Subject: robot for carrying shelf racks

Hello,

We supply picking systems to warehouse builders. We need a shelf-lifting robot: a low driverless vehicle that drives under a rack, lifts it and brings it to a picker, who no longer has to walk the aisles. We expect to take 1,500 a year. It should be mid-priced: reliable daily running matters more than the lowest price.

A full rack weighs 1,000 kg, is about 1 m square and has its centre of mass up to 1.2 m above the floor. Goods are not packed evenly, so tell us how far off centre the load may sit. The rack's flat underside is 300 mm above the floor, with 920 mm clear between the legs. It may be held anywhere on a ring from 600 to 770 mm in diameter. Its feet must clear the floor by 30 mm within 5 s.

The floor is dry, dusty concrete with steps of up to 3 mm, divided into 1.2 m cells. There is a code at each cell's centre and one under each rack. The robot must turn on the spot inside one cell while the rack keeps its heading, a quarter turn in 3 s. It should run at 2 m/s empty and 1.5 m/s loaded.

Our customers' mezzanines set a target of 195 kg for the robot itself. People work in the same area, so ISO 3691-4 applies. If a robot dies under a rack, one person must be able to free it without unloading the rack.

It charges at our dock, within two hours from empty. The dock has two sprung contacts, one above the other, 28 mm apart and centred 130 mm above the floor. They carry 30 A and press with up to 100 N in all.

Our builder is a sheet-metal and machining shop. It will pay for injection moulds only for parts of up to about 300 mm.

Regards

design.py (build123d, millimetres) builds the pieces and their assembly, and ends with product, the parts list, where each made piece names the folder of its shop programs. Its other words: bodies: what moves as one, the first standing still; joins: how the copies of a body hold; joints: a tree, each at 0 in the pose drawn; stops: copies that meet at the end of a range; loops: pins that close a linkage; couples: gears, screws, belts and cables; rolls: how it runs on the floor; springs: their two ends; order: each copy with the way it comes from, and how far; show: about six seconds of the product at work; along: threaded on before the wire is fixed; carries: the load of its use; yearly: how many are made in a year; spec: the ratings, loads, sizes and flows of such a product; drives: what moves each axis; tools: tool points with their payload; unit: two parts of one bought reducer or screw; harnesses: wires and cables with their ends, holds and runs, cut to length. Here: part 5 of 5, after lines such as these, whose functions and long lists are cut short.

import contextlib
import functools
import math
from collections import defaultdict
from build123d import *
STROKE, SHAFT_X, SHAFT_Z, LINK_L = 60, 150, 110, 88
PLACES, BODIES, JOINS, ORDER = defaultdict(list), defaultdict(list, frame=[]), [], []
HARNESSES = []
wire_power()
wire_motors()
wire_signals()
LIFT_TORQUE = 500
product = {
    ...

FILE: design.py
    # Rails. BAT+ 51.8 V (57.4 when full), 34 A: battery, 40 A fuse, power board. The main switch works the battery's own output relay: with it off or unplugged, nothing outside the battery is live.
    # DRIVE+: BAT+ through both contactors in series, then a 20 A fuse to each servo drive, which has its own braking resistor. CHARGE+ 30 A: rear contacts to the battery's own switch.
    # Each resistor's thermostat is wired through its drive's cable to the safety controller (COOL_L, COOL_R): a chopper that fails on opens it in about 20 s, and both contactors drop until a restart.
    # AUX+ 2 A: a 5 A fuse to the converter. +24V 3.6 A: converter, control board, five fast fuses of 1.25 A (rails A, B and C, FEED_L and FEED_R); +5V and +3V3 are made on that board.
    # BRAKES_L and BRAKES_R, 0.9 A each: the two feeds, through a pole each of the safety controller's relay. The converter gives a short 3.3 times the fuse's rating; relay and cores bear 2 A.
    # Left drive: left wheel and turntable; right drive: right wheel and lift. Each motor has a lead for its phases and earth, and one for its encoder and brake; drives, battery and safety controller are on CAN.
    # Stop buttons and scanner (two channels each) and both safety edges reach the safety controller. On a trip it drops SAFE, the drives' quick stop, and watches their speed. At rest, at once if they
    # don't slow down, and after 1.2 s at the latest, it cuts STO_A, STO_B, the brake relay and both contactors, and the springs close all four brakes. It starts again only if both mirror contacts have closed.
    # It picks the scanner's field from the wheels' speeds, the job and both lift switches: 2.5 m at speed, and short and narrow only at a creep, under a rack or in a turn; it backs only at a creep, and only while LOWERED shows the table down.
    # The field is as wide as the rack unless LOWERED is high and RAISED is low. If both are high, or one fails to change during a stroke, the robot stops.
    # Rescue: a hand-held pack plugs into the socket in the rear port, which a rack leaves free. With the main switch off, its 48 V (RESCUE+, 5 A fuse, diode) stand in for a flat battery or a blown main fuse,
    # and the robot sets its rack down. Its 24 V (RELEASE, 1.25 A fuse, a button to hold) open the two wheel brakes with all electronics dead: 240 N then push the loaded robot, 45 N the empty one.
    # CHASSIS: every screen, at both ends; the motors' earth wires, to the drives' cases, which are screwed to bare steel; the control board's four screws and its lead to the earth screw in the cross web.
    # 1 megohm and 4.7 nF on that board tie it to 0 V, and the strap under the base plate to the floor.
    # Cameras and radio: RS-485. Lift end switches, home switch and start button: inputs of the control board. Lamps, ring lights and sounder: its low-side driver.
    "harnesses": HARNESSES,
    "order": ORDER,
    "show": [
        {"light": True, "seconds": 0.3},
        {"move": {"roll": 500}, "seconds": 1.2},
        {"move": {"lift crank": 180}, "seconds": 1.5},
        {"move": {"turntable": 180}, "seconds": 2},
        {"move": {"roll": 0}, "seconds": 1.2},
        {"move": {"lift crank": 0}, "seconds": 1.5},
    ],
    "spec": {"size": [1090, 830, 275], "grams": 195000, "volts": 51.8,
             "work": [{"drive": "lift crank", "by": "motor", "out": "lift", "travel": STROKE, "newtons": 9810, "rated": 1000 * LIFT_TORQUE}]},
}
